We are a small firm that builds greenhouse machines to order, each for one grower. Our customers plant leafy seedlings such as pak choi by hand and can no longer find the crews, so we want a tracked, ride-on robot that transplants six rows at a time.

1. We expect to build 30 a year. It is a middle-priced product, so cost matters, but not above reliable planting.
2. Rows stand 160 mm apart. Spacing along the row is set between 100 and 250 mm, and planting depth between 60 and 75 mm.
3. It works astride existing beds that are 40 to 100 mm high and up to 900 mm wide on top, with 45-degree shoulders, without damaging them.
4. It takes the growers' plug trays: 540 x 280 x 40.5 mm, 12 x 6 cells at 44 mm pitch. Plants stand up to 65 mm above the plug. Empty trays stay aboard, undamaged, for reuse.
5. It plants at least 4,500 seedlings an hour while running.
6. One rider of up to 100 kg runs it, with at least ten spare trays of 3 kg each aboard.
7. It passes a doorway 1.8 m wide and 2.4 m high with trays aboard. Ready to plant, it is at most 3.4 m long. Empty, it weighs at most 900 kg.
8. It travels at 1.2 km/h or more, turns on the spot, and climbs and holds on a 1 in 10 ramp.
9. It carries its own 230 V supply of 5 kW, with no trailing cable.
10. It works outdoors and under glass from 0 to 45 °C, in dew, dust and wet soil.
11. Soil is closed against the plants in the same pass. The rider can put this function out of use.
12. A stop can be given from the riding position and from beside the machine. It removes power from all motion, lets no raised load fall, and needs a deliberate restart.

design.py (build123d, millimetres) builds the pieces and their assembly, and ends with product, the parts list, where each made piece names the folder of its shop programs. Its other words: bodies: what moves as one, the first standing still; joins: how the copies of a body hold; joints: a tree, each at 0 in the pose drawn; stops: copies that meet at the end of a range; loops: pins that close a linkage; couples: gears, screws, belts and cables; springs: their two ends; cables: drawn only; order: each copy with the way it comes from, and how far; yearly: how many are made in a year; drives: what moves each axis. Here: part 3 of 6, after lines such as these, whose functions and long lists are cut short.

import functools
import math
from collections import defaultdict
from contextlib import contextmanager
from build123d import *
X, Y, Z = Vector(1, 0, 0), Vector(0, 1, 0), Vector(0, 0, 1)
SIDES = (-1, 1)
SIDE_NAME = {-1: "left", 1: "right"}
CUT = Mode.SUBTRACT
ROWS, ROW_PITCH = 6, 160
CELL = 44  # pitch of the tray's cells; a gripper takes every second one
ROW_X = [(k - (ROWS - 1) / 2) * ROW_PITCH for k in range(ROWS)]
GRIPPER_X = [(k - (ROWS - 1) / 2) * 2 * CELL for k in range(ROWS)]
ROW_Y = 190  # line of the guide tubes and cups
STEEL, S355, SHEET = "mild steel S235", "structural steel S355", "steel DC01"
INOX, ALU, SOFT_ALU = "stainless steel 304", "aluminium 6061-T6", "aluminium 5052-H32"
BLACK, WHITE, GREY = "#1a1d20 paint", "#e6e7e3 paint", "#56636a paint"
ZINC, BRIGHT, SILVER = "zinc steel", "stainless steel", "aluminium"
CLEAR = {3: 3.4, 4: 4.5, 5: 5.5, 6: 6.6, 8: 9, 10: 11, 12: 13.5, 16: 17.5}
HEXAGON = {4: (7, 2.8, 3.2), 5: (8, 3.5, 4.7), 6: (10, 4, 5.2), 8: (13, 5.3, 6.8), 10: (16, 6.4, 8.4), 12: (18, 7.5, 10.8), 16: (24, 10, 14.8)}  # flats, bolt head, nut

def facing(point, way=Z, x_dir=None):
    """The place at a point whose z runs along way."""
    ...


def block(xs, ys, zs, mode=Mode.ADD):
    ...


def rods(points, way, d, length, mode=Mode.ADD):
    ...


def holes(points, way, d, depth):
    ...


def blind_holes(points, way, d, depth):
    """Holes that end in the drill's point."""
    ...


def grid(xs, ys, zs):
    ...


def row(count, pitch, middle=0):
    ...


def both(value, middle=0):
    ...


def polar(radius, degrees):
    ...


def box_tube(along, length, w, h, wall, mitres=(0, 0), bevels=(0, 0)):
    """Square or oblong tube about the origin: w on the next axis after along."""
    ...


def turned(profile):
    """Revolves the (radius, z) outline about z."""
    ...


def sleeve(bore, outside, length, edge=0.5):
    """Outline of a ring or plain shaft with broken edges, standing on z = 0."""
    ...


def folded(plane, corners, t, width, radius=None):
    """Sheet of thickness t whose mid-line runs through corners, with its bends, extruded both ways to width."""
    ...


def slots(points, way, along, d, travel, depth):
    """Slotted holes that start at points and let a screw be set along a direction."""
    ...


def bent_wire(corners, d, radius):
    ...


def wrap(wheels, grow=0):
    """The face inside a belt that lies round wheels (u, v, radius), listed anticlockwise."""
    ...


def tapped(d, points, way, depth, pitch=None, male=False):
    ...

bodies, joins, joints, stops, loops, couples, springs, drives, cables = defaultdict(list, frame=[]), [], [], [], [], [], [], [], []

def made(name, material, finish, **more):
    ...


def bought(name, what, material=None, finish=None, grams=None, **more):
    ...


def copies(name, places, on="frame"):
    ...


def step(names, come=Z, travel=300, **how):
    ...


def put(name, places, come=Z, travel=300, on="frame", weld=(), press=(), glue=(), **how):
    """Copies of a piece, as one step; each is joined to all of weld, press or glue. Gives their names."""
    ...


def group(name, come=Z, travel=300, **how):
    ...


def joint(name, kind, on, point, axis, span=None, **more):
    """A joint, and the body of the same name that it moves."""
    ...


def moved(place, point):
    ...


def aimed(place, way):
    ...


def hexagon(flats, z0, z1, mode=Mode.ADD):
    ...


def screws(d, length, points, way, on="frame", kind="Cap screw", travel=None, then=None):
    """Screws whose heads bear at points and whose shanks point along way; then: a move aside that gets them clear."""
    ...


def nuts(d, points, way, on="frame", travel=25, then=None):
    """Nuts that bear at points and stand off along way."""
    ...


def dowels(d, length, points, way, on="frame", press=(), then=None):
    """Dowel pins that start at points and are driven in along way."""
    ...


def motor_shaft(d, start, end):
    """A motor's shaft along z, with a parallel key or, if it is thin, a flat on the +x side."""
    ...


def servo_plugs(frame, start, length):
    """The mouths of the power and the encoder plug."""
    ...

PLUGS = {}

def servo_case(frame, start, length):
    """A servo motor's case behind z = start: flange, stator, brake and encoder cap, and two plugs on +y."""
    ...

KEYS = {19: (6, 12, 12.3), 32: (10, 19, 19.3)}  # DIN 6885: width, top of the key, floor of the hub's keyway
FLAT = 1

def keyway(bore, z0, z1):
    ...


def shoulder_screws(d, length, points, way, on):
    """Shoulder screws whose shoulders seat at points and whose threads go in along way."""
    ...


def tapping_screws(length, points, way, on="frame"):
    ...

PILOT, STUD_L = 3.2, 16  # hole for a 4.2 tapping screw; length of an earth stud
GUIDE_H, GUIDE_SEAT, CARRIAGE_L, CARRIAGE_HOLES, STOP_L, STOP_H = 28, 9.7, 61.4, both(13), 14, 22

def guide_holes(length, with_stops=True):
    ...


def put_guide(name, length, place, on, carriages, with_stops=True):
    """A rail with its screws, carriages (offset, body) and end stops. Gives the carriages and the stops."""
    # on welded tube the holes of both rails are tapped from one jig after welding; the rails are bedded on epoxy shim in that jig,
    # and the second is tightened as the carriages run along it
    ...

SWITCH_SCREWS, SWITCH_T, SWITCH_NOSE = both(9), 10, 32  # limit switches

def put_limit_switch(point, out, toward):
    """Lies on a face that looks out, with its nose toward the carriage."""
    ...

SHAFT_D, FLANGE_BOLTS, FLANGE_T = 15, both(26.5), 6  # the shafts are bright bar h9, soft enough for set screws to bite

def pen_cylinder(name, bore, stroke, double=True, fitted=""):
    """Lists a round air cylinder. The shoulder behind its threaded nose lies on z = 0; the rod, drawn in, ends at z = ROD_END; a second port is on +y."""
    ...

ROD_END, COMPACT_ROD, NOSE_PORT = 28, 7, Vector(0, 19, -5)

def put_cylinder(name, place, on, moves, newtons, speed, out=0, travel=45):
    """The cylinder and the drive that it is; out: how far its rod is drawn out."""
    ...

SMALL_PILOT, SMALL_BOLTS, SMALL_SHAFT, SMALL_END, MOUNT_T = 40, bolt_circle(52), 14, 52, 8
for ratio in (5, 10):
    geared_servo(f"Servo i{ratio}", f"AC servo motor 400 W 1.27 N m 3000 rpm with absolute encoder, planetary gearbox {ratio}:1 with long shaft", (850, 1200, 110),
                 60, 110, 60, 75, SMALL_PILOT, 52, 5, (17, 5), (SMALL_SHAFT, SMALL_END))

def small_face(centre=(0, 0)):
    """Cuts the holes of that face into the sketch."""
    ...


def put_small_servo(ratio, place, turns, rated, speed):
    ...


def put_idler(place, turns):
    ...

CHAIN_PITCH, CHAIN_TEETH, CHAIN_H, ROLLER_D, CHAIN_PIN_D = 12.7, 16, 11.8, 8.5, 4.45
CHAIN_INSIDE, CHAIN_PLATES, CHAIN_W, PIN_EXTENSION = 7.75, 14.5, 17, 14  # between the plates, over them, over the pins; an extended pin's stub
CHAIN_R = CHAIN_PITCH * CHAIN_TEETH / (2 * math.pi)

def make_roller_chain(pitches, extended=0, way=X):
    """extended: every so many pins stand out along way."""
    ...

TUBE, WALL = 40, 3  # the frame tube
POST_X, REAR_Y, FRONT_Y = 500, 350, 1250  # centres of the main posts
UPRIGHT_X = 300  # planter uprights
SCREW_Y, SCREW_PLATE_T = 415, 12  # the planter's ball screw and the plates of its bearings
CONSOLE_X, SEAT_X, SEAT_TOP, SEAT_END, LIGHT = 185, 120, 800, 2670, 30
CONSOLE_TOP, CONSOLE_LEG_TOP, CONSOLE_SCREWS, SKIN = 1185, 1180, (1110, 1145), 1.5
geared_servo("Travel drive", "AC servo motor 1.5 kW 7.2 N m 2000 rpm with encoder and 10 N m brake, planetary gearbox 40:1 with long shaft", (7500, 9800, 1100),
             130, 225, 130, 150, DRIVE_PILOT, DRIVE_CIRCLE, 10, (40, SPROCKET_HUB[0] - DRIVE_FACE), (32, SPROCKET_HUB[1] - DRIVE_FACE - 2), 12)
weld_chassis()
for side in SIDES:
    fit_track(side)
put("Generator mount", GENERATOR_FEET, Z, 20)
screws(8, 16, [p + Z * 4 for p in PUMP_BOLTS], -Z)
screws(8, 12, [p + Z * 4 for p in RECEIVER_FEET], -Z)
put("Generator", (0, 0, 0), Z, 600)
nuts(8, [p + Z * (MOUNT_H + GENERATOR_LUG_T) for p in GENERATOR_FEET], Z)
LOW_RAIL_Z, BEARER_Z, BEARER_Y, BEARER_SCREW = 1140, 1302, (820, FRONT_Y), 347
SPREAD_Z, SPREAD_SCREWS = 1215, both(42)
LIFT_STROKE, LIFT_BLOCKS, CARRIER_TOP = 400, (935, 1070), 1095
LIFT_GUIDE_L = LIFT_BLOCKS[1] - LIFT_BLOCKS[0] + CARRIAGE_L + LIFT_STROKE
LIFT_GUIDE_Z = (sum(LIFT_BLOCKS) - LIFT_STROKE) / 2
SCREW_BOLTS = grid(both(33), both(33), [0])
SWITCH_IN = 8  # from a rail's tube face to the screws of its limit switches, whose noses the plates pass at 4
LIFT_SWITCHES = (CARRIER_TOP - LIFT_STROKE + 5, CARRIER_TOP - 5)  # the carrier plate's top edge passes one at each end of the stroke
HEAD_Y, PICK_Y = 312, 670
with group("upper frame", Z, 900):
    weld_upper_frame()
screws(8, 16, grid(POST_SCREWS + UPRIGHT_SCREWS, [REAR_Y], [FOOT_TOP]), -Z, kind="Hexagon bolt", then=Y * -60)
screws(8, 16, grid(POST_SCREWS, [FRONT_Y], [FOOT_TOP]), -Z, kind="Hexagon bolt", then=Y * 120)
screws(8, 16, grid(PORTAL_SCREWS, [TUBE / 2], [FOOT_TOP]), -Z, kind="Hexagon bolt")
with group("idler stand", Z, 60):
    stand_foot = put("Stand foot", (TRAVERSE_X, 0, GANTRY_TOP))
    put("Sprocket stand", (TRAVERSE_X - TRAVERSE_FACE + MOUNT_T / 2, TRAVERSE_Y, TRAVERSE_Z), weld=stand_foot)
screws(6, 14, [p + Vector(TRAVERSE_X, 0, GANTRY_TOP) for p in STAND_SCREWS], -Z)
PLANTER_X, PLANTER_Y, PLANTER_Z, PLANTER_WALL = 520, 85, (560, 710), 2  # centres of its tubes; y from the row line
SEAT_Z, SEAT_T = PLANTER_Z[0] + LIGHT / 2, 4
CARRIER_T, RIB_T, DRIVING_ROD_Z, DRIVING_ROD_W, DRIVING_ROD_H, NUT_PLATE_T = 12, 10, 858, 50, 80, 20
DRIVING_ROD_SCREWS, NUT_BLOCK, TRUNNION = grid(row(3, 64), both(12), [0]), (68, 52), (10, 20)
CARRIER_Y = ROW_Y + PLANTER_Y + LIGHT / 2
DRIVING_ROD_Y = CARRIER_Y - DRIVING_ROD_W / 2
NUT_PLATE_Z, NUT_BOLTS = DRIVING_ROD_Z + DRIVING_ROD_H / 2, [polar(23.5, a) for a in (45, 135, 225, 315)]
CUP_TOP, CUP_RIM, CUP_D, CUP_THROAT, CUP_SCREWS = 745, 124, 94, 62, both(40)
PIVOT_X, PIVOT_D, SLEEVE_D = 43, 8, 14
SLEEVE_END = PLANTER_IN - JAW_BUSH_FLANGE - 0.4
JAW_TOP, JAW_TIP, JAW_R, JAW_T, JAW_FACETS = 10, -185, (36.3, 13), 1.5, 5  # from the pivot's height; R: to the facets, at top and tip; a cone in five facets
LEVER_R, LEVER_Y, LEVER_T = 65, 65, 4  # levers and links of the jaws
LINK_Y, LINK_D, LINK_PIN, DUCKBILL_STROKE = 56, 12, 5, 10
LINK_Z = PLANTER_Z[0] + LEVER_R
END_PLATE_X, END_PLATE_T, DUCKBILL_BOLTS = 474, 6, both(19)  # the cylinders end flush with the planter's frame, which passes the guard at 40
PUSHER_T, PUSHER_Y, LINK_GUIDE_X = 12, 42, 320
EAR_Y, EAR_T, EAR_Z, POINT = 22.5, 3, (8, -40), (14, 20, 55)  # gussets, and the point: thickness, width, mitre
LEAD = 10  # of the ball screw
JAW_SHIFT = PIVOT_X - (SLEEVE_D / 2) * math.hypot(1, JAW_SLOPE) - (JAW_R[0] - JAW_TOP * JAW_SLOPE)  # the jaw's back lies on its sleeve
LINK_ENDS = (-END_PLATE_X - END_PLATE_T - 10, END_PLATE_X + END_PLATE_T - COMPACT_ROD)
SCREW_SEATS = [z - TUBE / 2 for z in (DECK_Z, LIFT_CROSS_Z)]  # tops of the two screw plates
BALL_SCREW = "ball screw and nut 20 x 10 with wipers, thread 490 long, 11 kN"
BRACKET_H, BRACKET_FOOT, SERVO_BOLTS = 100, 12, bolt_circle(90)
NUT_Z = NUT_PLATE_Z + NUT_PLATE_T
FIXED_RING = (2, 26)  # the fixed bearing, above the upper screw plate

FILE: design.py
@bought("Ball nut", BALL_SCREW, "bearing steel", "grey steel", 380)
def make_ball_nut():
    with BuildPart() as nut:
        with BuildSketch():
            Circle(29)
            Rectangle(58, 46, mode=Mode.INTERSECT)
            with Locations(*NUT_BOLTS):
                Circle(CLEAR[6] / 2, mode=CUT)
        extrude(amount=10)
        rods([(0, 0, 0)], -Z, 36, 46)
        holes([(0, 0, 10)], -Z, 20.1, 56)
    return nut.part


FIXED_UNIT = "ball screw motor bracket for an 80 mm servo with sealed fixed bearing pair 7002-2RS, 15 mm"
FLOATING_UNIT = "ball screw floating support unit, flanged, with sealed bearing 6002-2RS"


@bought("Motor bracket", FIXED_UNIT, "aluminium", "black paint", 750, threads=tapped(6, [(u, v, BRACKET_H) for u, v in SERVO_BOLTS], -Z, 12))
def make_motor_bracket():
    with BuildPart() as bracket:
        with BuildSketch():
            RectangleRounded(82, 82, 5)
        extrude(amount=BRACKET_H)
        for u in SIDES:
            for v in SIDES:
                block((u * 25, u * 41), (v * 25, v * 41), (BRACKET_FOOT, BRACKET_H - 14), CUT)
        block(both(17), both(41), (FIXED_RING[1], BRACKET_H - 14), CUT)  # window on the lock nut and the coupling
        holes([(0, 0, FIXED_RING[1] - 1)], Z, 44, BRACKET_H)
        holes([(0, 0, BRACKET_H)], -Z, 70.1, 4)
        holes([(0, 0, 0)], Z, 22.2, FIXED_RING[1])
        holes(SCREW_BOLTS, Z, CLEAR[6], BRACKET_FOOT)
        holes([(u, v, BRACKET_H) for u, v in SERVO_BOLTS], -Z, 6, 12)
    return bracket.part


@bought("Fixed bearing ring", FIXED_UNIT, "bearing steel", "ground steel", 40)
def make_fixed_bearing_ring():
    with BuildPart() as ring:
        turned([(r, z + FIXED_RING[0]) for r, z in sleeve(15, 22, FIXED_RING[1] - FIXED_RING[0])])
    return ring.part


@bought("Screw lock nut", "bearing lock nut M15 x 1, self-locking", "steel", "blackened steel", 15, threads=tapped(15, [(0, 0, 0)], Z, 8, 1))
def make_screw_lock_nut():
    with BuildPart() as nut:
        hexagon(22, 0, 8)
        Hole(7.5)
    return nut.part


@bought("Floating support", FLOATING_UNIT, "steel", "blackened steel", 420)
def make_floating_support():
    with BuildPart() as support:
        with BuildSketch():
            RectangleRounded(82, 82, 5)
        extrude(amount=8)
        rods([(0, 0, 0)], Z, 44, 17)
        holes([(0, 0, 0)], Z, 22.2, 17)
        holes(SCREW_BOLTS, Z, CLEAR[6], 8)
    return support.part


@bought("Floating bearing ring", FLOATING_UNIT, "bearing steel", "ground steel", 15)
def make_floating_bearing_ring():
    with BuildPart() as ring:
        turned([(r, z + 7) for r, z in sleeve(15, 22, 9)])
    return ring.part


def make_coupling(first, second):
    """Clamp-type coupling, 44 long, standing on z = 0 with its first bore below."""
    with BuildPart() as coupling:
        turned([(0, 0), (17, 0), (17, 15), (15.5, 15), (15.5, 29), (17, 29), (17, 44), (0, 44)])
        holes([(0, 0, 0)], Z, first, 22)
        holes([(0, 0, 44)], -Z, second, 22)
        if second in KEYS:
            keyway(second, 22, 44)
    return coupling.part


bought("Lift coupling", "jaw coupling 34 x 44, clamp hubs, bores 12 and 19, 12 N m", "aluminium", SILVER, 90)(functools.partial(make_coupling, 12, 19))
LIFT_SERVO, LIFT_CASE = "AC servo motor 750 W 2.4 N m 3000 rpm with absolute encoder and 3.2 N m brake", (70, -9, 156)
PLUGS["Lift motor"] = servo_plugs(*LIFT_CASE)


@bought("Lift motor", LIFT_SERVO, "steel and aluminium", "black paint", 3200)
def make_lift_motor():
    with BuildPart() as motor:
        with BuildSketch():
            RectangleRounded(80, 80, 4)
        extrude(amount=-9)
        servo_case(*LIFT_CASE)
        rods([(0, 0, 0)], Z, 70, 3)
        holes([(0, 0, 3)], -Z, 19.1, 33)
        holes([(u, v, 0) for u, v in SERVO_BOLTS], -Z, CLEAR[6], 9)
        holes([(u, v, -9) for u, v in SERVO_BOLTS], -Z, 12, 156)
    return motor.part


@bought("Lift motor shaft", LIFT_SERVO, "steel", "bright steel", 150)
def make_lift_motor_shaft():
    with BuildPart() as shaft:
        rods([(0, 0, -30)], Z, 19, 46)
        motor_shaft(19, 16, 38)
    return shaft.part

def fit_planter():
    lift, screw = "planter lift", "ball screw"
    joint(lift, "slide", "frame", (UPRIGHT_X, CARRIER_Y + CARRIER_T, LIFT_BLOCKS[0]), -Z, [0, LIFT_STROKE])
    # the points reach 46 below the tracks' floor; the bed sensor sets the stroke, so that beds 40 to 100 high are planted 60 to 80 deep
    joint(screw, "hinge", "frame", (0, SCREW_Y, SCREW_SEATS[1]), Z)
    for s in SIDES:
        blocks, ends = put_guide("Planter rail", LIFT_GUIDE_L, facing((s * UPRIGHT_X, REAR_Y - TUBE / 2, LIFT_GUIDE_Z), -Y, Z), "frame", [(z - LIFT_GUIDE_Z, lift) for z in LIFT_BLOCKS])
    stops.extend([{"joint": lift, "at": 0, "between": [blocks[1], ends[1]]}, {"joint": lift, "at": LIFT_STROKE, "between": [blocks[0], ends[0]]}])
    for z in LIFT_SWITCHES:
        put_limit_switch((UPRIGHT_X + TUBE / 2, REAR_Y - TUBE / 2 + SWITCH_IN, z), X, -Y)
    foot, high = (Vector(0, SCREW_Y, z) for z in SCREW_SEATS)
    step(copies("Floating support", foot) + copies("Floating bearing ring", foot, screw), path=[(0, 0, 90), (0, -300, 0)])
    screws(6, 16, [foot + p + Z * 8 for p in SCREW_BOLTS], -Z, travel=90, then=Y * -300)
    with group("planter", path=[(0, 0, 130), (1300, 0, 0)]):
        turned_round = [Location((0, ROW_Y, 0), (0, 0, a)) for a in (0, 180)]
        low = put("Planter pivot tube", turned_round[0] * Pos(0, PLANTER_Y, PLANTER_Z[0]), on=lift)
        end = put("Planter end tube", grid(both(PLANTER_X), [ROW_Y], PLANTER_Z[:1]), on=lift, weld=low)
        low += put("Planter pivot tube", turned_round[1] * Pos(0, PLANTER_Y, PLANTER_Z[0]), on=lift, weld=end)
        seat = put("Cup seat", (0, ROW_Y, SEAT_Z), on=lift, weld=low)
        put("Link guide", [place * Pos(LINK_GUIDE_X, LINK_Y, LINK_Z) for place in turned_round], on=lift, weld=seat)
        bulkheads = put("Planter end plate", [place * Pos(END_PLATE_X, 0, LINK_Z) for place in turned_round], on=lift, weld=seat)
        tops = []
        for place, tube in zip(turned_round, low):
            struts = put("Planter strut", [place * Pos(x, PLANTER_Y, sum(PLANTER_Z) / 2) for x in both(PLANTER_X)], on=lift, weld=[tube])
            tops += put("Planter top tube", place * Pos(0, PLANTER_Y, PLANTER_Z[1]), on=lift, weld=struts + bulkheads)
        put("Planter end tube", grid(both(PLANTER_X), [ROW_Y], PLANTER_Z[1:]), on=lift, weld=tops)
        plates = put("Carrier plate", grid(both(UPRIGHT_X), [CARRIER_Y], [0]), Y, on=lift, weld=[low[0], tops[0]])
        ribs = [put("Carrier rib", (x, CARRIER_Y, 0), -Y, 60, lift, weld=[plate, tops[0]])[0] for x, plate in zip(both(UPRIGHT_X), plates)]
        driving_rod = put("Driving rod", (0, DRIVING_ROD_Y, DRIVING_ROD_Z), -Y, on=lift, weld=plates + ribs)
        put("Rod sleeve", [p + Vector(0, DRIVING_ROD_Y, DRIVING_ROD_Z) for p in DRIVING_ROD_SCREWS], Z, 90, lift, weld=driving_rod)
        face = LINK_ENDS[1]
        for s, place in zip((1, -1), turned_round):
            link, out = f"{SIDE_NAME[s]} duckbill rod", aimed(place, X)
            joint(link, "slide", lift, moved(place, (END_PLATE_X, PUSHER_Y, LINK_Z)), -out, [0, DUCKBILL_STROKE])
            put_cylinder("Duckbill cylinder", place * facing((END_PLATE_X + END_PLATE_T, PUSHER_Y, LINK_Z), -X, -Y), lift, link, 500, 100, travel=70)
            screws(6, 16, [moved(place, p) for p in grid([END_PLATE_X], [PUSHER_Y + u for u in DUCKBILL_BOLTS], [LINK_Z + v for v in DUCKBILL_BOLTS])], out, lift, "Hexagon bolt")
            put("Link pusher", place * Pos(face, 0, LINK_Z), -out, 15, link)
            screws(8, 20, [moved(place, (face - PUSHER_T, PUSHER_Y, LINK_Z))], out, link, travel=21, then=aimed(place, Y) * -60)
        put("Seedling cup", grid(ROW_X, [ROW_Y], [SEAT_Z + SEAT_T]), on=lift, path=[(0, 0, 60), (0, -16, 0), (0, 0, 400)])
        tapping_screws(16, [(x, ROW_Y + v, SEAT_Z) for x in ROW_X for v in CUP_SCREWS], Z, lift)
        for s, place in zip((1, -1), turned_round):
            side, out = SIDE_NAME[s], aimed(place, X)
            link = f"{side} duckbill rod"
            rod = put("Link rod", place * Pos(0, LINK_Y, LINK_Z), -out, 1100, link)
            screws(6, 6, [moved(place, (face - PUSHER_T / 2, LINK_Y, LINK_Z + LINK_D))], -Z, link, "Set screw")
            for k, x in enumerate(ROW_X):
                jaw, pivot = f"{side} jaw {k + 1}", place * Pos(x + PIVOT_X, 0, PLANTER_Z[0])
                joint(jaw, "hinge", lift, pivot.position, -aimed(place, Y), [0, 9])
                with group(jaw, -Z, 120):
                    tube = put("Jaw sleeve", pivot, on=jaw)
                    shell = put("Duckbill jaw", pivot * Pos(JAW_SHIFT - PIVOT_X, 0, 0), -out, 50, jaw, weld=tube)
                    put("Jaw point", pivot * Pos(0.5 - PIVOT_X, 0, JAW_TIP), -Z, 20, jaw, weld=shell)
                    for v in SIDES:
                        put("Jaw ear", pivot * Pos(0, v * (EAR_Y + EAR_T / 2), 0), aimed(place, Y) * v, 55, jaw, weld=tube + shell)
                    put("Jaw lever", pivot * Pos(0, LEVER_Y, 0), aimed(place, Y), 20, jaw, weld=tube)
                    for v in SIDES:
                        put("Jaw bush", pivot * facing(Y * v * SLEEVE_END, Y * v), aimed(place, Y) * v, 12, jaw, press=tube)
                loops.append({"between": [jaw, link], "type": "slot", "at": tuple(moved(pivot, (0, LEVER_Y, LEVER_R))), "axis": (0, 1, 0), "along": (0, 0, 1)})
            put("Jaw pin", [place * Pos(x + PIVOT_X, 0, PLANTER_Z[0]) for x in ROW_X], -Y, 210, lift)
            screws(4, 12, [moved(place, (x + PIVOT_X, PLANTER_Y, PLANTER_Z[0] - PIVOT_D / 2 - 12)) for x in ROW_X], Z, lift, "Set screw")
            dowels(LINK_PIN, 20, [moved(place, (x + PIVOT_X, LINK_Y + 14.5, LINK_Z)) for x in ROW_X], -aimed(place, Y), link, rod, out * -45)
    screws(4, 16, [(x + u, CARRIER_Y, z + v) for x in both(UPRIGHT_X) for z in LIFT_BLOCKS for u in CARRIAGE_HOLES for v in CARRIAGE_HOLES], Y, lift, travel=80)
    with group("nut carrier", path=[(0, 140, 0), (170, 0, 0), (0, 0, 150)]):
        put("Nut plate", (0, SCREW_Y, NUT_PLATE_Z), on=lift)
        put("Nut block", (0, SCREW_Y, NUT_PLATE_Z), Y, 50, lift)
        for s in SIDES:
            shoulder_screws(*TRUNNION, [(s * NUT_BLOCK[0] / 2, SCREW_Y, NUT_PLATE_Z + NUT_PLATE_T / 2)], X * -s, lift)
        nut = put("Ball nut", (0, SCREW_Y, NUT_Z), Z, 50, lift)
        screws(6, 20, [(u, SCREW_Y + v, NUT_Z + 10) for u, v in NUT_BOLTS], -Z, lift)
    screws(8, 110, [p + Vector(0, DRIVING_ROD_Y, NUT_Z) for p in DRIVING_ROD_SCREWS], -Z, lift)
    nuts(8, [p + Vector(0, DRIVING_ROD_Y, DRIVING_ROD_Z - DRIVING_ROD_H / 2) for p in DRIVING_ROD_SCREWS], -Z, lift)
    spindle = put("Ball screw", (0, SCREW_Y, 0), Z, 600, screw, press=["Floating bearing ring-1"])
    step(copies("Motor bracket", high) + copies("Fixed bearing ring", high, screw), Z, 80)
    for s in SIDES:
        screws(6, 20, [high + p + Z * BRACKET_FOOT for p in SCREW_BOLTS if p.X * s > 0], -Z, then=X * s * 60)
    put("Screw lock nut", high + Z * FIXED_RING[1], Z, 90, screw)
    motor_place = facing(high + Z * BRACKET_H, -Z, Y)
    coupling = put("Lift coupling", facing(high + Z * 40, Z, Y), Z, 90, screw)
    motor = copies("Lift motor", motor_place) + copies("Lift motor shaft", motor_place, screw)
    step(motor, Z, 60)
    screws(6, 20, [moved(motor_place, (u, v, -9)) for u, v in SERVO_BOLTS], -Z)
    joins.extend([[coupling[0], spindle[0], "clamp"], [coupling[0], motor[1], "clamp"]])
    couples.append({"follows": screw, "drive": lift, "ratio": 360 / LEAD, "between": [spindle[0], nut[0]], "unit": True})
    drives.append({"joint": lift, "by": motor, "rated": 1350, "peak": 4000, "speed": 400, "brake": True})


fit_planter()


# ================================================================ spreader, guide tubes and gates

SPREAD_X, SPREAD_H, SPREAD_REAR, SPREAD_COVER_X, COVER_T, SLOT_H = 645, 128, 248, 498, 2, 64
SPREAD_FACE = REAR_Y - TUBE / 2
SPREAD_SEAT = SPREAD_FACE - MOUNT_T
SPREAD_GUIDE_L = ROW_X[-1] - ROW_X[0] + CARRIAGE_L
DRUM_X, DRUM_R, ROPE_D, STEP_W = 580, (55, 33, 11), 1.2, 11  # to the ropes' centres, as 5 : 3 : 1; drums and ropes
DRUM_HUB, DRUM_STEP, DRUM_SCREW = 16, 45, 28  # from the gearbox's face
ROPE_Z = [DRUM_STEP + (k + 0.5) * STEP_W for k in range(3)]
ROPE_Y = [SPREAD_FACE - z for z in ROPE_Z]
STANDOFFS, STANDOFF_L = grid((527, 631), [0], both(44)), SPREAD_SEAT - SPREAD_REAR - COVER_T
LID_SCREWS, HOME_Z = row(3, 460), -19.5 - SWITCH_NOSE
HOME_LEAD = (450, HOME_Z + 12)
CARRIER_BASE, TONGUE_T, TONGUE_END, TONGUE_W, CLAMP_SCREWS, LUG_SCREW = 4, 8, 226, 40, both(11), 235
CARRIER_FACE, CARRIER_FILLET = SPREAD_SEAT - GUIDE_H, 1.5
TUBE_D, TUBE_T, TUBE_TOP, TUBE_CUT_Z, TUBE_MITRE = 65, 1.5, 1410, 860, 55
COLLAR_Z, COLLAR_MOUTH = (1398, 1442), 80
GATE_AXIS, GATE_ARM, GATE_STROKE, GATE_T = (-42, 920), 18, 15, 3  # y from the row line
GATE_SHELF = GATE_AXIS[1] - GATE_STROKE / 2 - 4 + ROD_END + GATE_STROKE + 10
GATE_ROD_X, GATE_CHEEK_X = 4.2, -5
SLANT = Vector(0, *polar(1, -TUBE_MITRE))  # down the slanted cut
SLANT_OUT = Vector(0, SLANT.Z, -SLANT.Y)


@made("Spreader plate", ALU, SILVER)
def make_spreader_plate():
    with BuildPart() as plate:
        with BuildSketch(Plane.XZ):
            Rectangle(2 * (SPREAD_X - COVER_T) - 1, SPREAD_H - 2 * COVER_T)
            for x in both(DRUM_X):
                small_face((x, 0))
            with GridLocations(2 * POST_X, 2 * SPREAD_SCREWS[1], 2, 2):
                Circle(CLEAR[8] / 2, mode=CUT)
            with Locations(HOME_LEAD):
                Circle(6, mode=CUT)
        extrude(amount=MOUNT_T)
        holes(grid(guide_holes(SPREAD_GUIDE_L), [0], [0]), -Y, 4, MOUNT_T)
        holes(grid([ROW_X[-1] + u for u in SWITCH_SCREWS], [0], [HOME_Z]), -Y, 4, MOUNT_T)
        holes([(s * p.X, 0, p.Z) for p in STANDOFFS for s in SIDES], -Y, 5, MOUNT_T)
        for s in SIDES:
            holes(grid(LID_SCREWS, [-MOUNT_T / 2], [s * (SPREAD_H / 2 - COVER_T)]), Z * -s, 4, 9)
    return plate.part


@made("Spreader lid", SOFT_ALU, WHITE)
def make_spreader_lid():
    rear, top = SPREAD_REAR - SPREAD_FACE + COVER_T / 2, (SPREAD_H - COVER_T) / 2
    with BuildPart() as lid:
        folded(Plane.YZ, [(0, top), (rear, top), (rear, SLOT_H / 2)], COVER_T, 2 * SPREAD_COVER_X - 1)
        holes(grid(LID_SCREWS, [-MOUNT_T / 2], [SPREAD_H / 2]), -Z, CLEAR[4], COVER_T)
    return lid.part


@made("Spreader end cover", SOFT_ALU, WHITE)
def make_spreader_end_cover():
    rear, top, width = SPREAD_REAR - SPREAD_FACE + COVER_T / 2, (SPREAD_H - COVER_T) / 2, SPREAD_X - SPREAD_COVER_X - 2 * COVER_T - 1
    with BuildPart() as cover:
        folded(Plane.YZ.offset(SPREAD_COVER_X + width / 2), [(0, top + 0.2), (rear, top + 0.2), (rear, -top - 0.2), (0, -top - 0.2)], COVER_T, width)
        folded(Plane.XY, [(SPREAD_COVER_X, rear), (SPREAD_X - COVER_T / 2, rear), (SPREAD_X - COVER_T / 2, 0)], COVER_T, SPREAD_H - 4 * COVER_T - 2)
        holes([p + Y * (SPREAD_REAR - SPREAD_FACE) for p in STANDOFFS], Y, CLEAR[5], COVER_T)
    return cover.part


@bought("Cover standoff", f"hexagon standoff M5 x {STANDOFF_L:g}, male and female", "steel", ZINC, 25,
        threads=tapped(5, [(0, 0, 0)], -Z, 7, male=True) + tapped(5, [(0, 0, STANDOFF_L)], -Z, 12))
def make_cover_standoff():
    with BuildPart() as standoff:
        hexagon(8, 0, STANDOFF_L)
        rods([(0, 0, 0)], -Z, 5, 7)
        holes([(0, 0, STANDOFF_L)], -Z, 5, 12)
    return standoff.part


DRUM_END, ROPE_GROOVE, DRUM_FLANGE, ROPE_HOLE = DRUM_STEP + 3 * STEP_W, 6, 3, 3.2  # a groove holds two and a half turns side by side
DRUM_PROFILE = [(SMALL_SHAFT / 2 + 0.5, DRUM_HUB), (16.5, DRUM_HUB), (17, DRUM_HUB + 0.5), (17, DRUM_STEP),
                *[(r + DRUM_FLANGE, DRUM_STEP + (k + end) * STEP_W) for k, r in enumerate(DRUM_R) for end in (0, 1)],
                (0, DRUM_END), (0, SMALL_END + 3), (SMALL_SHAFT / 2 + 0.01, SMALL_END + 3), (SMALL_SHAFT / 2 + 0.01, DRUM_HUB + 0.5)]
DRUM_GROOVES = [(r - ROPE_D / 2, z) for r, z in zip(DRUM_R, ROPE_Z)]


@made("Stepped drum", ALU, SILVER)
def make_stepped_drum():
    with BuildPart() as drum:
        turned(DRUM_PROFILE)
        with BuildSketch(Plane.XZ):
            with Locations(*DRUM_GROOVES):
                Rectangle(2 * DRUM_FLANGE, ROPE_GROOVE, align=(Align.MIN, Align.CENTER))
        revolve(axis=Axis.Z, mode=CUT)
        blind_holes([(-r - 0.5, 0, z) for r, z in DRUM_GROOVES], X, ROPE_HOLE, 5)  # for the nipple at the middle of each rope
        holes([(0, 0, DRUM_SCREW)], X, 6, 17)
    return drum.part


STAGES = ("Outer", "Middle", "Inner")


@made("Tube carrier", ALU, SILVER)
def make_tube_carrier():
    with BuildPart() as carrier:
        with BuildSketch(Plane.YZ) as outline:
            half = [(0, TONGUE_W / 2), (-CARRIER_BASE, TONGUE_W / 2), (-CARRIER_BASE, TONGUE_T / 2), (TONGUE_END - CARRIER_FACE, TONGUE_T / 2)]
            Polygon(*half, *[(u, -v) for u, v in reversed(half)], align=None)
            fillet(outline.vertices().filter_by(lambda v: abs(v.X + CARRIER_BASE) < 0.1 and abs(v.Y) < TONGUE_T), CARRIER_FILLET)
        extrude(amount=TONGUE_W / 2, both=True)
        holes(grid(CARRIAGE_HOLES, [0], CARRIAGE_HOLES), -Y, CLEAR[4], CARRIER_BASE)
        holes(grid(CLAMP_SCREWS, [y - CARRIER_FACE for y in ROPE_Y], [-TONGUE_T / 2]), Z, CLEAR[3], TONGUE_T)
        holes(grid(CLAMP_SCREWS, [LUG_SCREW - CARRIER_FACE], [-TONGUE_T / 2]), Z, 5, TONGUE_T)
    return carrier.part


ROPE_POST, ADJUSTER_L, ADJUSTER_IN = 30, 20, 6  # an adjuster stands 6 deep in its post, and takes up 6 more


def rope_clamp(radius):
    """A post with a rope's adjuster screwed into each end."""
    block(both(ROPE_POST / 2), both(5), (TONGUE_T / 2, radius + 5))
    holes([(-ROPE_POST / 2, 0, radius)], X, 5, ROPE_POST)
    holes(grid(CLAMP_SCREWS, [0], [TONGUE_T / 2]), Z, 3, 12)


@bought("Rope adjuster", "hollow cable adjusting screw M5 x 20", "brass", "nickel", 4, threads=tapped(5, [(0, 0, 0)], -Z, ADJUSTER_L, male=True))
def make_rope_adjuster():
    """The rope runs through it, and the rope's swaged end bears on its tip."""
    with BuildPart() as adjuster:
        hexagon(HEXAGON[5][0], 0, HEXAGON[5][1])
        rods([(0, 0, 0)], -Z, 5, ADJUSTER_L)
        Hole(0.9)
    return adjuster.part


@made("Outer rope clamp", ALU, SILVER)
def make_outer_rope_clamp():
    with BuildPart() as clamp:
        rope_clamp(DRUM_R[0])
    return clamp.part


@made("Middle rope clamp", ALU, SILVER)
def make_middle_rope_clamp():
    with BuildPart() as clamp:
        rope_clamp(DRUM_R[1])
    return clamp.part


@made("Inner rope clamp", ALU, SILVER)
def make_inner_rope_clamp():
    with BuildPart() as clamp:
        rope_clamp(DRUM_R[2])
    return clamp.part


@made("Guide tube", INOX, "#c9c8bd stainless steel")
def make_guide_tube():
    with BuildPart() as tube:
        with BuildSketch(Plane.XY.offset(-TUBE_D)):
            Circle(TUBE_D / 2)
            Circle(TUBE_D / 2 - TUBE_T, mode=CUT)
        extrude(amount=TUBE_TOP - TUBE_CUT_Z + TUBE_D)
        split(bisect_by=Plane((0, 0, 0), z_dir=-SLANT_OUT))
    return tube.part


LUG_PLATE_T = 6


@made("Tube lug", INOX, BRIGHT)
def make_tube_lug():
    with BuildPart() as lug:
        with BuildSketch():
            with Locations((0, LUG_SCREW - ROW_Y - 9)):
                RectangleRounded(52, 36, 3)
            Circle(TUBE_D / 2, mode=CUT)
            with Locations(*[(u, LUG_SCREW - ROW_Y) for u in CLAMP_SCREWS]):
                Circle(CLEAR[5] / 2, mode=CUT)
        extrude(amount=LUG_PLATE_T)
    return lug.part


@made("Mouth collar", "PETG", "#e6e1d0 plastic")
def make_mouth_collar():
    high = COLLAR_Z[1] - COLLAR_Z[0]
    with BuildPart() as collar:
        for mode, low, side, mouth in ((Mode.ADD, 0, TUBE_D + 6, COLLAR_MOUTH), (CUT, TUBE_TOP - COLLAR_Z[0] + 3, TUBE_D - 2 * TUBE_T, COLLAR_MOUTH - 5)):
            with BuildSketch(Plane.XY.offset(low)):
                RectangleRounded(side, side, side / 2 - 0.5)
            with BuildSketch(Plane.XY.offset(high)):
                RectangleRounded(mouth, mouth, mouth / 2 - 14)
            loft(ruled=True, mode=mode)
        turned_socket = [(0, 0), (TUBE_D / 2 + 0.15, 0), (TUBE_D / 2 + 0.15, TUBE_TOP - COLLAR_Z[0]), (TUBE_D / 2 - TUBE_T, TUBE_TOP - COLLAR_Z[0] + 3), (0, TUBE_TOP - COLLAR_Z[0] + 3)]
        with BuildSketch(Plane.XZ):
            Polygon(*turned_socket, align=None)
        revolve(axis=Axis.Z, mode=CUT)
    return collar.part


GATE_ROD_Y = GATE_AXIS[0] - GATE_ARM
GATE_FRONT = -math.sqrt((TUBE_D / 2) ** 2 - (GATE_CHEEK_X) ** 2)


@made("Gate bracket", INOX, BRIGHT)
def make_gate_bracket():
    rear, x = GATE_ROD_Y - 9, GATE_CHEEK_X - GATE_T / 2
    with BuildPart() as bracket:
        folded(Plane.XZ.offset(-(rear + GATE_FRONT) / 2), [(x, GATE_AXIS[1] - 8), (x, GATE_SHELF - GATE_T / 2), (GATE_ROD_X + 9, GATE_SHELF - GATE_T / 2)], GATE_T, GATE_FRONT - rear)
        block(both(20), (GATE_FRONT - 8, GATE_FRONT), (GATE_SHELF - 12, GATE_SHELF), CUT)
        with BuildSketch(Plane.YZ):
            Polygon((rear, GATE_AXIS[1] - 8), (GATE_AXIS[0] - 8, GATE_AXIS[1] - 8), (GATE_AXIS[0] - 8, GATE_AXIS[1] + 12), (rear, GATE_SHELF - 18), align=None)
        extrude(amount=20, both=True, mode=CUT)
        holes([(GATE_CHEEK_X, *GATE_AXIS)], -X, 4, GATE_T)
        holes([(GATE_ROD_X, GATE_ROD_Y, GATE_SHELF)], -Z, 8.2, GATE_T)
    return bracket.part


FLAP_GAP, FLAP_T = 0.3, 1.5
FLAP_PLANE = Plane(Z * TUBE_CUT_Z + SLANT_OUT * FLAP_GAP, SLANT, SLANT_OUT)


@made("Gate flap", INOX, BRIGHT)
def make_gate_flap():
    with BuildPart() as flap:
        with BuildSketch() as outline:
            Polygon((-57, -20), (-40, -33), (38, -33), (59, -16), (59, 16), (38, 33), (-40, 33), (-57, 20), align=None)
            fillet(outline.vertices(), 8)
        extrude(amount=FLAP_T)
    return flap.part


GATE_PIN = Vector(-GATE_ARM, -GATE_STROKE / 2)  # from the hinge, with the gate shut


@made("Gate lever", INOX, BRIGHT)
def make_gate_lever():
    seat = [FLAP_PLANE.from_local_coords((u, 0, FLAP_T)) - Vector(0, *GATE_AXIS) for u in (-52, -15)]
    with BuildPart() as lever:
        with BuildSketch(Plane.YZ):
            Polygon((2, -4), (seat[0].Y - 4.5, seat[0].Z + 0.5), (seat[0].Y, seat[0].Z), (seat[1].Y, seat[1].Z), (seat[1].Y - 6, seat[1].Z - 4), (-12, -10), align=None)
            add(wrap([(GATE_PIN.X, GATE_PIN.Y, 7), (0, 0, 7)]))
            Circle(2.6, mode=CUT)
            with Locations(GATE_PIN * 0.965):
                SlotCenterToCenter(2.6, 3.3, math.degrees(math.atan2(GATE_PIN.Y, GATE_PIN.X)), mode=CUT)
        extrude(amount=GATE_T)
    return lever.part


@made("Gate rod end", "brass C360", "nickel")
def make_gate_rod_end():
    with BuildPart() as end:
        block(both(4), both(4), (-4, 14))
        holes([(0, 0, 14)], -Z, 4, 10.5)
        holes([(-4, 0, 0)], X, 3, 8)
    return end.part


@bought("Nose nut", "cylinder mounting nut M8 x 1, 11 across flats", "brass", "nickel", 2, threads=tapped(8, [(0, 0, 0)], Z, 4, 1))
def make_nose_nut():
    with BuildPart() as nut:
        hexagon(11, 0, 4)
        Hole(4)
    return nut.part


pen_cylinder("Gate cylinder", 10, GATE_STROKE, double=False)
SPREAD_TURN = math.degrees((ROW_X[-1] - GRIPPER_X[-1]) / DRUM_R[0])


def lay_rope(stage, s, x, carrier):
    """Stainless wire rope from each drum to a carrier: the upper run for s = 1, the lower for s = -1."""
    # one 7 x 49 rope to each step of each drum, with a swaged nipple at its middle and at each end; the adjusters set 40 N of tension and each tube's place;
    # spreading takes 2 N m, and the servo drive's torque limit is set to 3, a third of what the inner rope bears;
    r, y = DRUM_R[stage], ROPE_Y[stage]
    for end, drum in ((1, "spread"), (-1, "spreader idler")):
        through = [[drum, (end * DRUM_X, y, SPREAD_Z - end * r), (s, 0, 0)]]
        if end == s:
            for u, v in (polar(1, a) for a in range(-45, 91, 45)):
                through.append(["frame", (s * (DRUM_X + r * u), y, SPREAD_Z + s * r * v), (-s * v, 0, s * u)])
        cables.append({"d": ROPE_D, "finish": BRIGHT, "through": through + [[carrier, (x + end * (ROPE_POST / 2 - ADJUSTER_IN), y, SPREAD_Z + s * r), (-end, 0, 0)]]})


def fit_spreader():
    centre = Vector(0, SPREAD_FACE, SPREAD_Z)
    names = [f"tube {k + 1}" for k in range(ROWS)]
    joint("spread", "hinge", "frame", centre + X * DRUM_X, -Y, [0, SPREAD_TURN])
    joint("spreader idler", "hinge", "frame", centre - X * DRUM_X, -Y)
    put("Spreader plate", centre, -Y, 60)
    screws(8, 55, [(x, SPREAD_SEAT, SPREAD_Z + z) for x in both(POST_X) for z in SPREAD_SCREWS], Y)
    for s in SIDES:
        nuts(8, [(s * POST_X, REAR_Y + TUBE / 2, SPREAD_Z + z) for z in SPREAD_SCREWS], Y, travel=12, then=X * s * 200)
    put_guide("Spreader rail", SPREAD_GUIDE_L, facing((0, SPREAD_SEAT, SPREAD_Z), -Y, X), "frame", list(zip(ROW_X, names)))
    put_limit_switch((ROW_X[-1], SPREAD_SEAT, SPREAD_Z + HOME_Z), -Y, Z)
    faces = [facing(centre + X * x, -Y, Z) for x in (DRUM_X, -DRUM_X)]
    drives.append({"joint": "spread", **put_small_servo(10, faces[0], "spread", 12, 450)})
    put_idler(faces[1], "spreader idler")
    for face, body, flat in zip((faces[0], faces[1] * Rot(0, 0, 180)), ("spread", "spreader idler"), (FLAT, 0)):
        put("Stepped drum", face, -Y, 60, body)
        screws(6, 10, [moved(face, (SMALL_SHAFT / 2 - flat + 10, 0, DRUM_SCREW))], -aimed(face, X), body, "Set screw")
    for k, (x, name) in enumerate(zip(ROW_X, names)):
        s, stage, travel = int(math.copysign(1, x)), min(k, ROWS - 1 - k), abs(x - GRIPPER_X[k])
        joint(name, "slide", "frame", (x, CARRIER_FACE, SPREAD_Z), X * -s, [0, travel])
        put("Tube carrier", (x, CARRIER_FACE, SPREAD_Z), -Y, 30, name)
        screws(4, 8, [(x + u, CARRIER_FACE - CARRIER_BASE, SPREAD_Z + v) for u in CARRIAGE_HOLES for v in CARRIAGE_HOLES], Y, name)
        with group(f"rope post {k + 1}", -Y, 70):
            put(f"{STAGES[stage]} rope clamp", Location((x, ROPE_Y[stage], SPREAD_Z), (0, 90 - 90 * s, 0)), on=name)
            for end in SIDES:
                mouth, way = Vector(x + end * ROPE_POST / 2, ROPE_Y[stage], SPREAD_Z + s * DRUM_R[stage]), X * end
                with group(f"{SIDE_NAME[end]} adjuster {k + 1}", way, 10):
                    put("Rope adjuster", facing(mouth + way * (ADJUSTER_L - ADJUSTER_IN), way), on=name)
                    nuts(5, [mouth + way * HEXAGON[5][2]], -way, name)
        screws(3, 12, [(x + u, ROPE_Y[stage], SPREAD_Z - s * TONGUE_T / 2) for u in CLAMP_SCREWS], Z * s, name)
        lay_rope(stage, s, x, name)
        couples.append({"follows": name, "drive": "spread", "ratio": travel / SPREAD_TURN, "cable": True})
    couples.append({"follows": "spreader idler", "drive": name, "ratio": SPREAD_TURN / travel, "cable": True})
    for s in SIDES:
        flip = Location(centre, (0, 90 - 90 * s, 0))
        put("Spreader lid", flip, -Y, 100)
        screws(4, 8, [moved(flip, (x, -MOUNT_T / 2, SPREAD_H / 2)) for x in LID_SCREWS], Z * -s, kind="Button screw")
        put("Cover standoff", [facing(moved(flip, p - Y * MOUNT_T), -Y) for p in STANDOFFS], -Y, 90)
        put("Spreader end cover", flip, -Y, 100)
        screws(5, 10, [moved(flip, p + Y * (SPREAD_REAR - SPREAD_FACE)) for p in STANDOFFS], Y)
    for k, (x, name) in enumerate(zip(ROW_X, names)):
        here, gate, rod = Vector(x, ROW_Y, 0), f"gate {k + 1}", f"gate cylinder {k + 1}"
        hinge = here + Vector(GATE_CHEEK_X, *GATE_AXIS)
        pin = hinge + Vector(0, GATE_PIN.X, GATE_PIN.Y)
        joint(rod, "slide", name, pin + X * (GATE_ROD_X - GATE_CHEEK_X), Z, [0, GATE_STROKE])  # air holds the gate shut; the cylinder's spring opens it
        joint(gate, "hinge", name, hinge + X * 2, -X, [0, 46])
        loops.append({"between": [gate, rod], "type": "slot", "at": tuple(pin + X * 2), "axis": (1, 0, 0), "along": (0, *tuple(GATE_PIN.normalized())[:2])})
        with group(name, path=[(0, -20, 0), (0, 0, 30), (0, -70, 0)]):
            tube = put("Guide tube", here + Z * TUBE_CUT_Z, on=name)
            put("Tube lug", here + Z * (SPREAD_Z + TONGUE_T / 2), Y, 40, name, weld=tube)
            put("Gate bracket", here, -Y, 40, name, weld=tube)
            put_cylinder("Gate cylinder", facing(here + Vector(GATE_ROD_X, GATE_ROD_Y, GATE_SHELF), -Z), name, rod, 26, 150, GATE_STROKE)
            put("Nose nut", facing(here + Vector(GATE_ROD_X, GATE_ROD_Y, GATE_SHELF - GATE_T), -Z, Y), -Z, 45, name)
            nuts(4, [pin + Vector(GATE_ROD_X - GATE_CHEEK_X, 0, 14 + HEXAGON[4][2])], -Z, rod)
            end = put("Gate rod end", pin + X * (GATE_ROD_X - GATE_CHEEK_X), -Z, 20, rod)
            with group(gate, path=[tuple(SLANT_OUT * 50)]):
                flap = put("Gate flap", Pos(here) * FLAP_PLANE.location, on=gate)
                put("Gate lever", hinge + X * 0.5, SLANT_OUT, 30, gate, weld=flap)
            shoulder_screws(5, 4, [hinge], -X, name)
            nuts(4, [hinge - X * GATE_T], -X, name)
            dowels(3, 12, [pin + X * 12.4], -X, rod, end)
        screws(5, 14, [(x + u, LUG_SCREW, SPREAD_Z + TONGUE_T / 2 + LUG_PLATE_T) for u in CLAMP_SCREWS], -Z, name)
        put("Mouth collar", here + Z * COLLAR_Z[0], Z, 30, name, glue=tube)


fit_spreader()


# ================================================================ tray conveyor and recovery belt

SIDE_X, SIDE_T = 325, 4  # inner faces and thickness of the side plates
CONVEYOR_Y, CONVEYOR_Z = (385, 1610), (BEARER_Z + TUBE / 2, 1437)
FEED_Y, FEED_Z, FEED_PITCHES, ROD_EVERY, FEED_CHAIN_X, FEED_ROD_D = PICK_Y - CELL // 2, 1371, 69, 7, 308, 14  # the rods hold the tray within 1.3 between its cells
FEED_FRONT = FEED_Y + FEED_PITCHES * CHAIN_PITCH
CHEEK_END, CHEEK_LOW, CHEEK_R = 590, 1249, 50  # at the rear the side plates reach down to the recovery belt
CHEEK_COVER_Y, CHEEK_COVER_Z, CHEEK_COVER_T = (392, 560), (1335, 1385), 35
TRAY, TRAY_CELLS, TRAY_Z, TRAY_X = (540, 280, 40.5), (12, 6), 1392, CELL / 2
ROWS_PICKED = 2  # the tray lies flat, with a rod between its cells, until its last row is picked
BED_T, BED_W, BED_Y, TIE_Y = 2, 566, (FEED_Y - 6, FEED_FRONT), (760, 1090, 1420)
# At the infeed the bed is rolled round the shaft and runs back behind the front bearer, so the rods come up an even 4.3 from it and close on no edge.
# Guides carry the upper runs and fill the chains' nips to 6; rails carry the return runs. The drive's torque limit is set to 4 N m, 125 N at the rods.
BED_NOSE, BED_RETURN, CHAIN_GUIDE_T, RETURN_RAIL = TRAY_Z - FEED_Z, 1220, 5, (20, 4)
# the next rod pushes the empty tray off the bed: its nose lands on the slide, which ends behind its middle, and its tail on the belt, which takes it forward
SLIDE, SLIDE_SIDE = (Vector(0, 300, 1300), Vector(0, 450, 1245)), 30
HOLD_DOWN_Y, HOLD_DOWN_GAP, HOLD_DOWN_LAP = (PICK_Y - 12, 810), 1, 7  # strips over the tray's rims at the pick line, set on a tray
HOLD_DOWN_SCREWS = [(y, 1422) for y in both(22, 770)]
KEY_W, KEY_T, FEED_TAKE_UP, BELT_TAKE_UP = 18, 2.5, 6, 12  # the key runs between two rows of cells; slots tension chains and belt
COMB_Y, COMB_TOP, COMB_POST, COMB_SCREWS, COMB_X = 865, 1612, 25, (1375, 1420), row(4, 4 * CELL, TRAY_X)  # the wires run between the plants and along the tray's edges
TRAY_EYES = [(720, 1420), (560, 1265)]  # left: finds a tray's edge; right: halts the feed while an empty tray lies under the drop
SIGHT_Y = (1015, FEED_FRONT - 128)  # slots in the side plates, through which the chains are seen and oiled
FEED_SPACERS = [(u, v) for u in both(50) for v in both(15)]
RECOVERY_Y, RECOVERY_Z, ROLLER_R, RECOVERY_T = (492, 1680), 1203, 25, 3
RECOVERY_TOP, RECOVERY_END, TRAY_STOP_SCREW, ROLLER_AXLE_D, ROLLER_STUD = RECOVERY_Z + 43.5, RECOVERY_Y[1] + 30, (343, RECOVERY_Y[1] + 20), 17, 18


def conveyor_side():
    (back, front), (low, high), relief = CONVEYOR_Y, CONVEYOR_Z, CHEEK_END + 10
    folded(Plane.XZ.offset(-(relief + front) / 2), [(SIDE_X + SIDE_T / 2, high), (SIDE_X + SIDE_T / 2, low + SIDE_T / 2), (BEARER_SCREW + 13, low + SIDE_T / 2)], SIDE_T, front - relief)
    with BuildSketch(Plane.YZ.offset(SIDE_X)) as cheek:
        Polygon((back, CHEEK_LOW), (CHEEK_END, CHEEK_LOW), (CHEEK_END, low + 16), (relief, low + 16), (relief, high), (back, high), align=None)
        fillet(cheek.vertices().sort_by_distance((back, CHEEK_LOW))[0], CHEEK_R)
    extrude(cheek.sketch, amount=SIDE_T)
    slots(grid([SIDE_X], (FEED_Y, FEED_FRONT), [FEED_Z]), X, Y, SHAFT_D + 3, FEED_TAKE_UP, SIDE_T)
    slots(grid([SIDE_X], [y + u for y in (FEED_Y, FEED_FRONT) for u in FLANGE_BOLTS], [FEED_Z]), X, Y, CLEAR[6], FEED_TAKE_UP, SIDE_T)
    holes([(SIDE_X, FEED_Y + u, FEED_Z + v) for u, v in FEED_SPACERS] + grid([SIDE_X], [COMB_Y], COMB_SCREWS), X, CLEAR[6], SIDE_T)
    holes([(SIDE_X, *eye) for eye in TRAY_EYES], X, 12.2, SIDE_T)
    with Locations(*grid([SIDE_X], SIGHT_Y, [TRAY_Z])):
        Box(2 * SIDE_T, 11, 24, mode=CUT)
    slots([(SIDE_X, *p) for p in HOLD_DOWN_SCREWS], X, Z, CLEAR[4], 4, SIDE_T)
    holes(grid([BEARER_SCREW], BEARER_Y, [low]), Z, CLEAR[6] + 0.4, SIDE_T)


@made("Conveyor side", SHEET, WHITE)
def make_conveyor_side():
    with BuildPart() as side:
        conveyor_side()
    return side.part


@made("Left conveyor side", SHEET, WHITE)
def make_left_conveyor_side():
    with BuildPart() as side:
        conveyor_side()
        mirror(about=Plane.YZ, mode=Mode.REPLACE)
    return side.part


@made("Cheek cover", SHEET, WHITE)
def make_cheek_cover():
    half, out = (CHEEK_COVER_Z[1] - CHEEK_COVER_Z[0] - SKIN) / 2, CHEEK_COVER_T - SKIN / 2
    with BuildPart() as cover:
        folded(Plane.XZ, [(0, half), (out, half), (out, -half), (0, -half)], SKIN, CHEEK_COVER_Y[1] - CHEEK_COVER_Y[0])
    return cover.part


@made("Tray guide", SHEET, WHITE)
def make_tray_guide():
    with BuildPart() as guide:
        x = SIDE_X - BED_T / 2
        folded(Plane.XZ, [(-x, SLIDE_SIDE), (-x, 0), (x, 0), (x, SLIDE_SIDE)], BED_T, (SLIDE[1] - SLIDE[0]).length)
    return guide.part


def hold_down(s):
    """A strip from the side plate to over the tray's rim, turned up at the front."""
    (back, front), z, inner = HOLD_DOWN_Y, TRAY_Z + TRAY[2] + HOLD_DOWN_GAP + BED_T / 2, TRAY_X + s * (TRAY[0] / 2 - HOLD_DOWN_LAP)
    folded(Plane.YZ.offset((inner + s * (SIDE_X - 2 * BED_T - 2)) / 2), [(back, z), (front, z), (front + 30, z + 14)], BED_T, SIDE_X - s * inner - 2 * BED_T - 2)
    (first, low), (last, _), x = *HOLD_DOWN_SCREWS, s * (SIDE_X - BED_T / 2)
    folded(Plane.XZ.offset(-(first + last) / 2), [(inner, z), (x, z), (x, low - 7)], BED_T, last - first + 20)
    holes([(s * SIDE_X, *p) for p in HOLD_DOWN_SCREWS], X * -s, PILOT, BED_T)

@made("Left hold-down", SHEET, WHITE)
def make_left_hold_down():
    with BuildPart() as strip:
        hold_down(-1)
    return strip.part


@made("Right hold-down", SHEET, WHITE)
def make_right_hold_down():
    with BuildPart() as strip:
        hold_down(1)
    return strip.part


@bought("Weld nut", "hexagon weld nut DIN 929 M6", "mild steel", WHITE, 3, threads=tapped(6, [(0, 0, 0)], Z, 5))
def make_weld_nut():
    with BuildPart() as nut:
        hexagon(11, 0, 5)
        Hole(3)
    return nut.part


@made("Conveyor tie", STEEL, WHITE)
def make_conveyor_tie():
    with BuildPart() as tie:
        box_tube(X, 2 * SIDE_X, LIGHT, LIGHT, 2)
    return tie.part


@made("Conveyor bed", SHEET, WHITE)
def make_conveyor_bed():
    """It lies about the front shaft."""
    long = BED_Y[1] - BED_Y[0]
    with BuildPart() as bed:
        with BuildSketch(Plane.YZ):
            SlotCenterPoint((-long, 0), (0, 0), 2 * BED_NOSE)
            SlotCenterPoint((-long, 0), (0, 0), 2 * (BED_NOSE - BED_T), mode=CUT)
        extrude(amount=BED_W / 2, both=True)
        block(both(BED_W), (-3 * long, -long), both(BED_NOSE), CUT)
        block(both(BED_W), (-long, BED_RETURN - FEED_FRONT), (-BED_NOSE, 0), CUT)
        slots(grid(row(6, 2 * CELL), both(200, -long / 2), [BED_NOSE]), -Z, Y, 5, 320, BED_T)  # drains, too narrow for a finger
    return bed.part


FEED_MID = (FEED_Y + FEED_FRONT) / 2


@made("Chain guide", STEEL, WHITE)
def make_chain_guide():
    """The upper run's rollers roll on its top edge, which is kept bare."""
    half, top = FEED_FRONT - FEED_MID, round(CHAIN_R - ROLLER_D / 2)
    with BuildPart() as guide:
        with BuildSketch(Plane.YZ):
            with Locations((0, 1)):
                RectangleRounded(2 * (half - 33), 2 * (top - 1), 2)
            with GridLocations(2 * half, 1, 2, 1):
                Circle(40, mode=CUT)
            with Locations(*[(y - FEED_MID, BED_NOSE - BED_T) for y in TIE_Y]):
                Rectangle(LIGHT + 1, 2 * top, align=(Align.CENTER, Align.MAX), mode=CUT)
        extrude(amount=CHAIN_GUIDE_T / 2, both=True)
    return guide.part


@made("Return rail", STEEL, WHITE)
def make_return_rail():
    """The return run's outer plates slide on its top face, which is kept bare."""
    (wide, t), half = RETURN_RAIL, FEED_FRONT - FEED_MID - 45
    with BuildPart() as rail:
        folded(Plane.YZ, [(-half, -t / 2 - 6), (30 - half, -t / 2), (half - 30, -t / 2), (half, -t / 2 - 6)], t, wide)
    return rail.part


@made("Tray key", STEEL, WHITE)
def make_tray_key():
    half = (BED_Y[1] - BED_Y[0]) / 2 - 5
    with BuildPart() as key:
        with BuildSketch():
            end = [(KEY_W / 2, half - 40), (3, half), (-3, half), (-KEY_W / 2, half - 40)]
            Polygon(*end, *[(-u, -v) for u, v in end], align=None)
        extrude(amount=KEY_T)
    return key.part


FEED_SHAFT_END = SIDE_X + SIDE_T + 46


@made("Conveyor shaft", "stainless steel 303", BRIGHT)
def make_conveyor_shaft():
    with BuildPart() as shaft:
        rods([(-SIDE_X - SIDE_T - 22, 0, 0)], X, SHAFT_D, FEED_SHAFT_END + SIDE_X + SIDE_T + 22)
    return shaft.part


for name, way in (("Conveyor chain", -X), ("Left conveyor chain", X)):
    bought(name, f"roller chain 08B-1, simplex, {2 * FEED_PITCHES + CHAIN_TEETH} pitches, every {ROD_EVERY}th pin extended to the {SIDE_NAME[way.X]}", "steel", "grey steel",
           1400)(functools.partial(make_roller_chain, FEED_PITCHES, ROD_EVERY, way))
FEED_ROD_END = FEED_CHAIN_X - CHAIN_PLATES / 2 - 0.25


@made("Tray rod", ALU, SILVER)
def make_tray_rod():
    """It sits on an extended pin of either chain, shut in between the two."""
    with BuildPart() as rod:
        rods([(-FEED_ROD_END, 0, 0)], X, FEED_ROD_D, 2 * FEED_ROD_END)
        for s in SIDES:
            blind_holes([(s * FEED_ROD_END, 0, 0)], X * -s, 4.6, PIN_EXTENSION + 2)
    return rod.part


bought("Feed coupling", "jaw coupling 34 x 44, clamp hubs, bores 15 and 14, 20 N m", "aluminium", SILVER, 90)(functools.partial(make_coupling, SHAFT_D, SMALL_SHAFT))
FEED_SPACER_L = FEED_SHAFT_END + 2 + SMALL_END - MOUNT_T - SIDE_X - SIDE_T


@made("Feed motor plate", ALU, SILVER)
def make_feed_motor_plate():
    with BuildPart() as plate:
        with BuildSketch(Plane.YZ):
            RectangleRounded(120, 60, 6)
            small_face()
            with Locations(*FEED_SPACERS):
                Circle(CLEAR[6] / 2, mode=CUT)
        extrude(amount=MOUNT_T)
    return plate.part


@made("Motor spacer", ALU, SILVER)
def make_motor_spacer():
    with BuildPart() as spacer:
        with BuildSketch():
            Circle(6)
            Circle(4, mode=CUT)
        extrude(amount=FEED_SPACER_L)
    return spacer.part


@made("Comb post", ALU, SILVER)
def make_comb_post():
    with BuildPart() as post:
        block((0, COMB_POST), both(COMB_POST / 2), (COMB_SCREWS[0] - 20, COMB_TOP))
        holes(grid([0], [0], (*COMB_SCREWS, *row(2, 25, COMB_TOP - 42))), X, CLEAR[6], COMB_POST)
        holes([(COMB_POST / 2, 0, COMB_TOP)], -Z, 6, 14)
    return post.part


COMB_KNOB_X, COMB_BAR_T = SIDE_X + SIDE_T + COMB_POST / 2, 12


@made("Comb bar", ALU, SILVER)
def make_comb_bar():
    with BuildPart() as bar:
        block(both(COMB_KNOB_X + COMB_POST / 2), both(COMB_POST / 2), (0, COMB_BAR_T))
        holes(grid(both(COMB_KNOB_X), [0], [0]), Z, CLEAR[6], COMB_BAR_T)
        holes(grid(COMB_X, [0], [0]), Z, CLEAR[5], COMB_BAR_T)
    return bar.part


@made("Comb clamp", ALU, SILVER)
def make_comb_clamp():
    with BuildPart() as clamp:
        block(both(10), both(COMB_POST / 2), (-25, 0))
        holes([(0, 0, 0)], -Z, 5, 11)
        holes([(0, -COMB_POST / 2, -20)], Y, 3.1, COMB_POST)
        holes([(-10, 0, -20)], X, 4, 20)
    return clamp.part


COMB_WIRE = [(0, 12, 0), (0, -24, 0), (0, -105, -125)], 3, 8


@made("Comb wire", INOX, BRIGHT)
def make_comb_wire():
    with BuildPart() as wire:
        bent_wire(*COMB_WIRE)
    return wire.part


@bought("Star knob", "star knob 40, stud M6 x 22", "PA6", "black plastic", 18, threads=tapped(6, [(0, 0, 0)], -Z, 22, male=True))
def make_star_knob():
    with BuildPart() as knob:
        turned([(0, -22), (3, -22), (3, 0), (7, 0), (7, 10), (20, 15), (20, 22), (16, 25), (0, 25)])
        with PolarLocations(23, 7):
            Cylinder(6.5, 60, mode=CUT)
    return knob.part


def make_barrel_sensor(d, length):
    with BuildPart() as sensor:
        rods([(0, 0, 0)], -Z, d, length)
        rods([(0, 0, -length)], -Z, 6, 10)
    return sensor.part


bought("Tray sensor", "photoelectric sensor M12, diffuse, 24 V PNP", "brass", "nickel", 25, threads=tapped(12, [(0, 0, 0)], -Z, 45, 1, True))(functools.partial(make_barrel_sensor, 12, 45))


@bought("Sensor nut", "lock nut M12 x 1", "brass", "nickel", 3, threads=tapped(12, [(0, 0, 0)], Z, 4, 1))
def make_sensor_nut():
    with BuildPart() as nut:
        hexagon(17, 0, 4)
        Hole(6)
    return nut.part


@bought("Plug tray", "plug tray 540 x 280 x 40.5, 72 cells", "PS", "#16181d plastic", 170, prop=True)
def make_plug_tray():
    wide, deep, high = TRAY
    with BuildPart() as cell:
        for mode, low, bottom, top in ((Mode.ADD, 0, 22, 40), (CUT, 0.8, 20.6, 38.4)):
            with BuildSketch(Plane.XY.offset(low)):
                Rectangle(bottom, bottom)
            with BuildSketch(Plane.XY.offset(high)):
                Rectangle(top, top)
            loft(mode=mode)
    with BuildPart() as tray:
        with BuildSketch(Plane.XY.offset(high)):
            RectangleRounded(wide, deep, 8)
            with GridLocations(CELL, CELL, *TRAY_CELLS):
                Rectangle(38.4, 38.4, mode=CUT)
        extrude(amount=-1)
        with GridLocations(CELL, CELL, *TRAY_CELLS):
            add(cell.part)
    return tray.part


RECOVERY_MID = sum(RECOVERY_Y) / 2


@made("Recovery side", SOFT_ALU, SILVER)
def make_recovery_side():
    low, top, x = LOW_RAIL_Z + TUBE / 2 + RECOVERY_T / 2, RECOVERY_TOP - RECOVERY_T / 2, SIDE_X + RECOVERY_T / 2
    with BuildPart() as side:
        folded(Plane.XZ, [(x + 26, top), (x, top), (x, low), (BEARER_SCREW + 13, low)], RECOVERY_T, 2 * (RECOVERY_END - RECOVERY_MID))
        holes(grid(TRAY_STOP_SCREW[:1], both(TRAY_STOP_SCREW[1] - RECOVERY_MID), [RECOVERY_TOP]), -Z, CLEAR[4], RECOVERY_T)
        slots(grid([SIDE_X], [y - RECOVERY_MID for y in RECOVERY_Y], [RECOVERY_Z]), X, Y, 12.4, BELT_TAKE_UP, RECOVERY_T)
        holes(grid([BEARER_SCREW], [s * (y - RECOVERY_MID) for y in BEARER_Y for s in SIDES], [low - RECOVERY_T / 2]), Z, CLEAR[6] + 0.4, RECOVERY_T)
    return side.part


@made("Tray stop", SOFT_ALU, SILVER)
def make_tray_stop():
    """Empty trays wait against it, short of the console, until the rider lifts them out."""
    y, z = RECOVERY_Y[1], RECOVERY_TOP + RECOVERY_T / 2
    with BuildPart() as stop:
        folded(Plane.YZ, [(y, z + 28), (y, z), (RECOVERY_END, z)], RECOVERY_T, 2 * TRAY_STOP_SCREW[0] + 19)
        holes(grid(both(TRAY_STOP_SCREW[0]), TRAY_STOP_SCREW[1:], [RECOVERY_TOP]), Z, CLEAR[4], RECOVERY_T)
    return stop.part


def make_roller_axle(hollow):
    with BuildPart() as axle:
        rods([(-SIDE_X, 0, 0)], X, ROLLER_AXLE_D, 2 * SIDE_X)
        rods([(-SIDE_X - ROLLER_STUD, 0, 0)], X, 12, 2 * (SIDE_X + ROLLER_STUD))
        if hollow:
            holes([(SIDE_X + ROLLER_STUD, 0, 0)], -X, 6, 60)  # the motor's lead comes out here
    return axle.part


def make_roller_shell():
    with BuildPart() as shell:
        rods([(12 - SIDE_X, 0, 0)], X, 2 * ROLLER_R, 2 * SIDE_X - 24)
        holes([(-SIDE_X, 0, 0)], X, ROLLER_AXLE_D + 0.1, 2 * SIDE_X)
    return shell.part


for name, what, grams in (("Drum motor", "drum motor 50 x 626, brushless 24 V 40 W with built-in driver, Hall encoder and planetary gearbox 30:1", 1900), ("Return roller", "conveyor roller 50 x 626 on sealed 2RS ball bearings", 1300)):
    bought(f"{name} axle", what, "steel", "bright steel", 1180,
           threads=tapped(12, [(SIDE_X, 0, 0)], X, ROLLER_STUD, male=True) + tapped(12, [(-SIDE_X, 0, 0)], -X, ROLLER_STUD, male=True))(functools.partial(make_roller_axle, name == "Drum motor"))
    bought(f"{name} shell", what, "steel and plastic", ZINC, grams)(make_roller_shell)
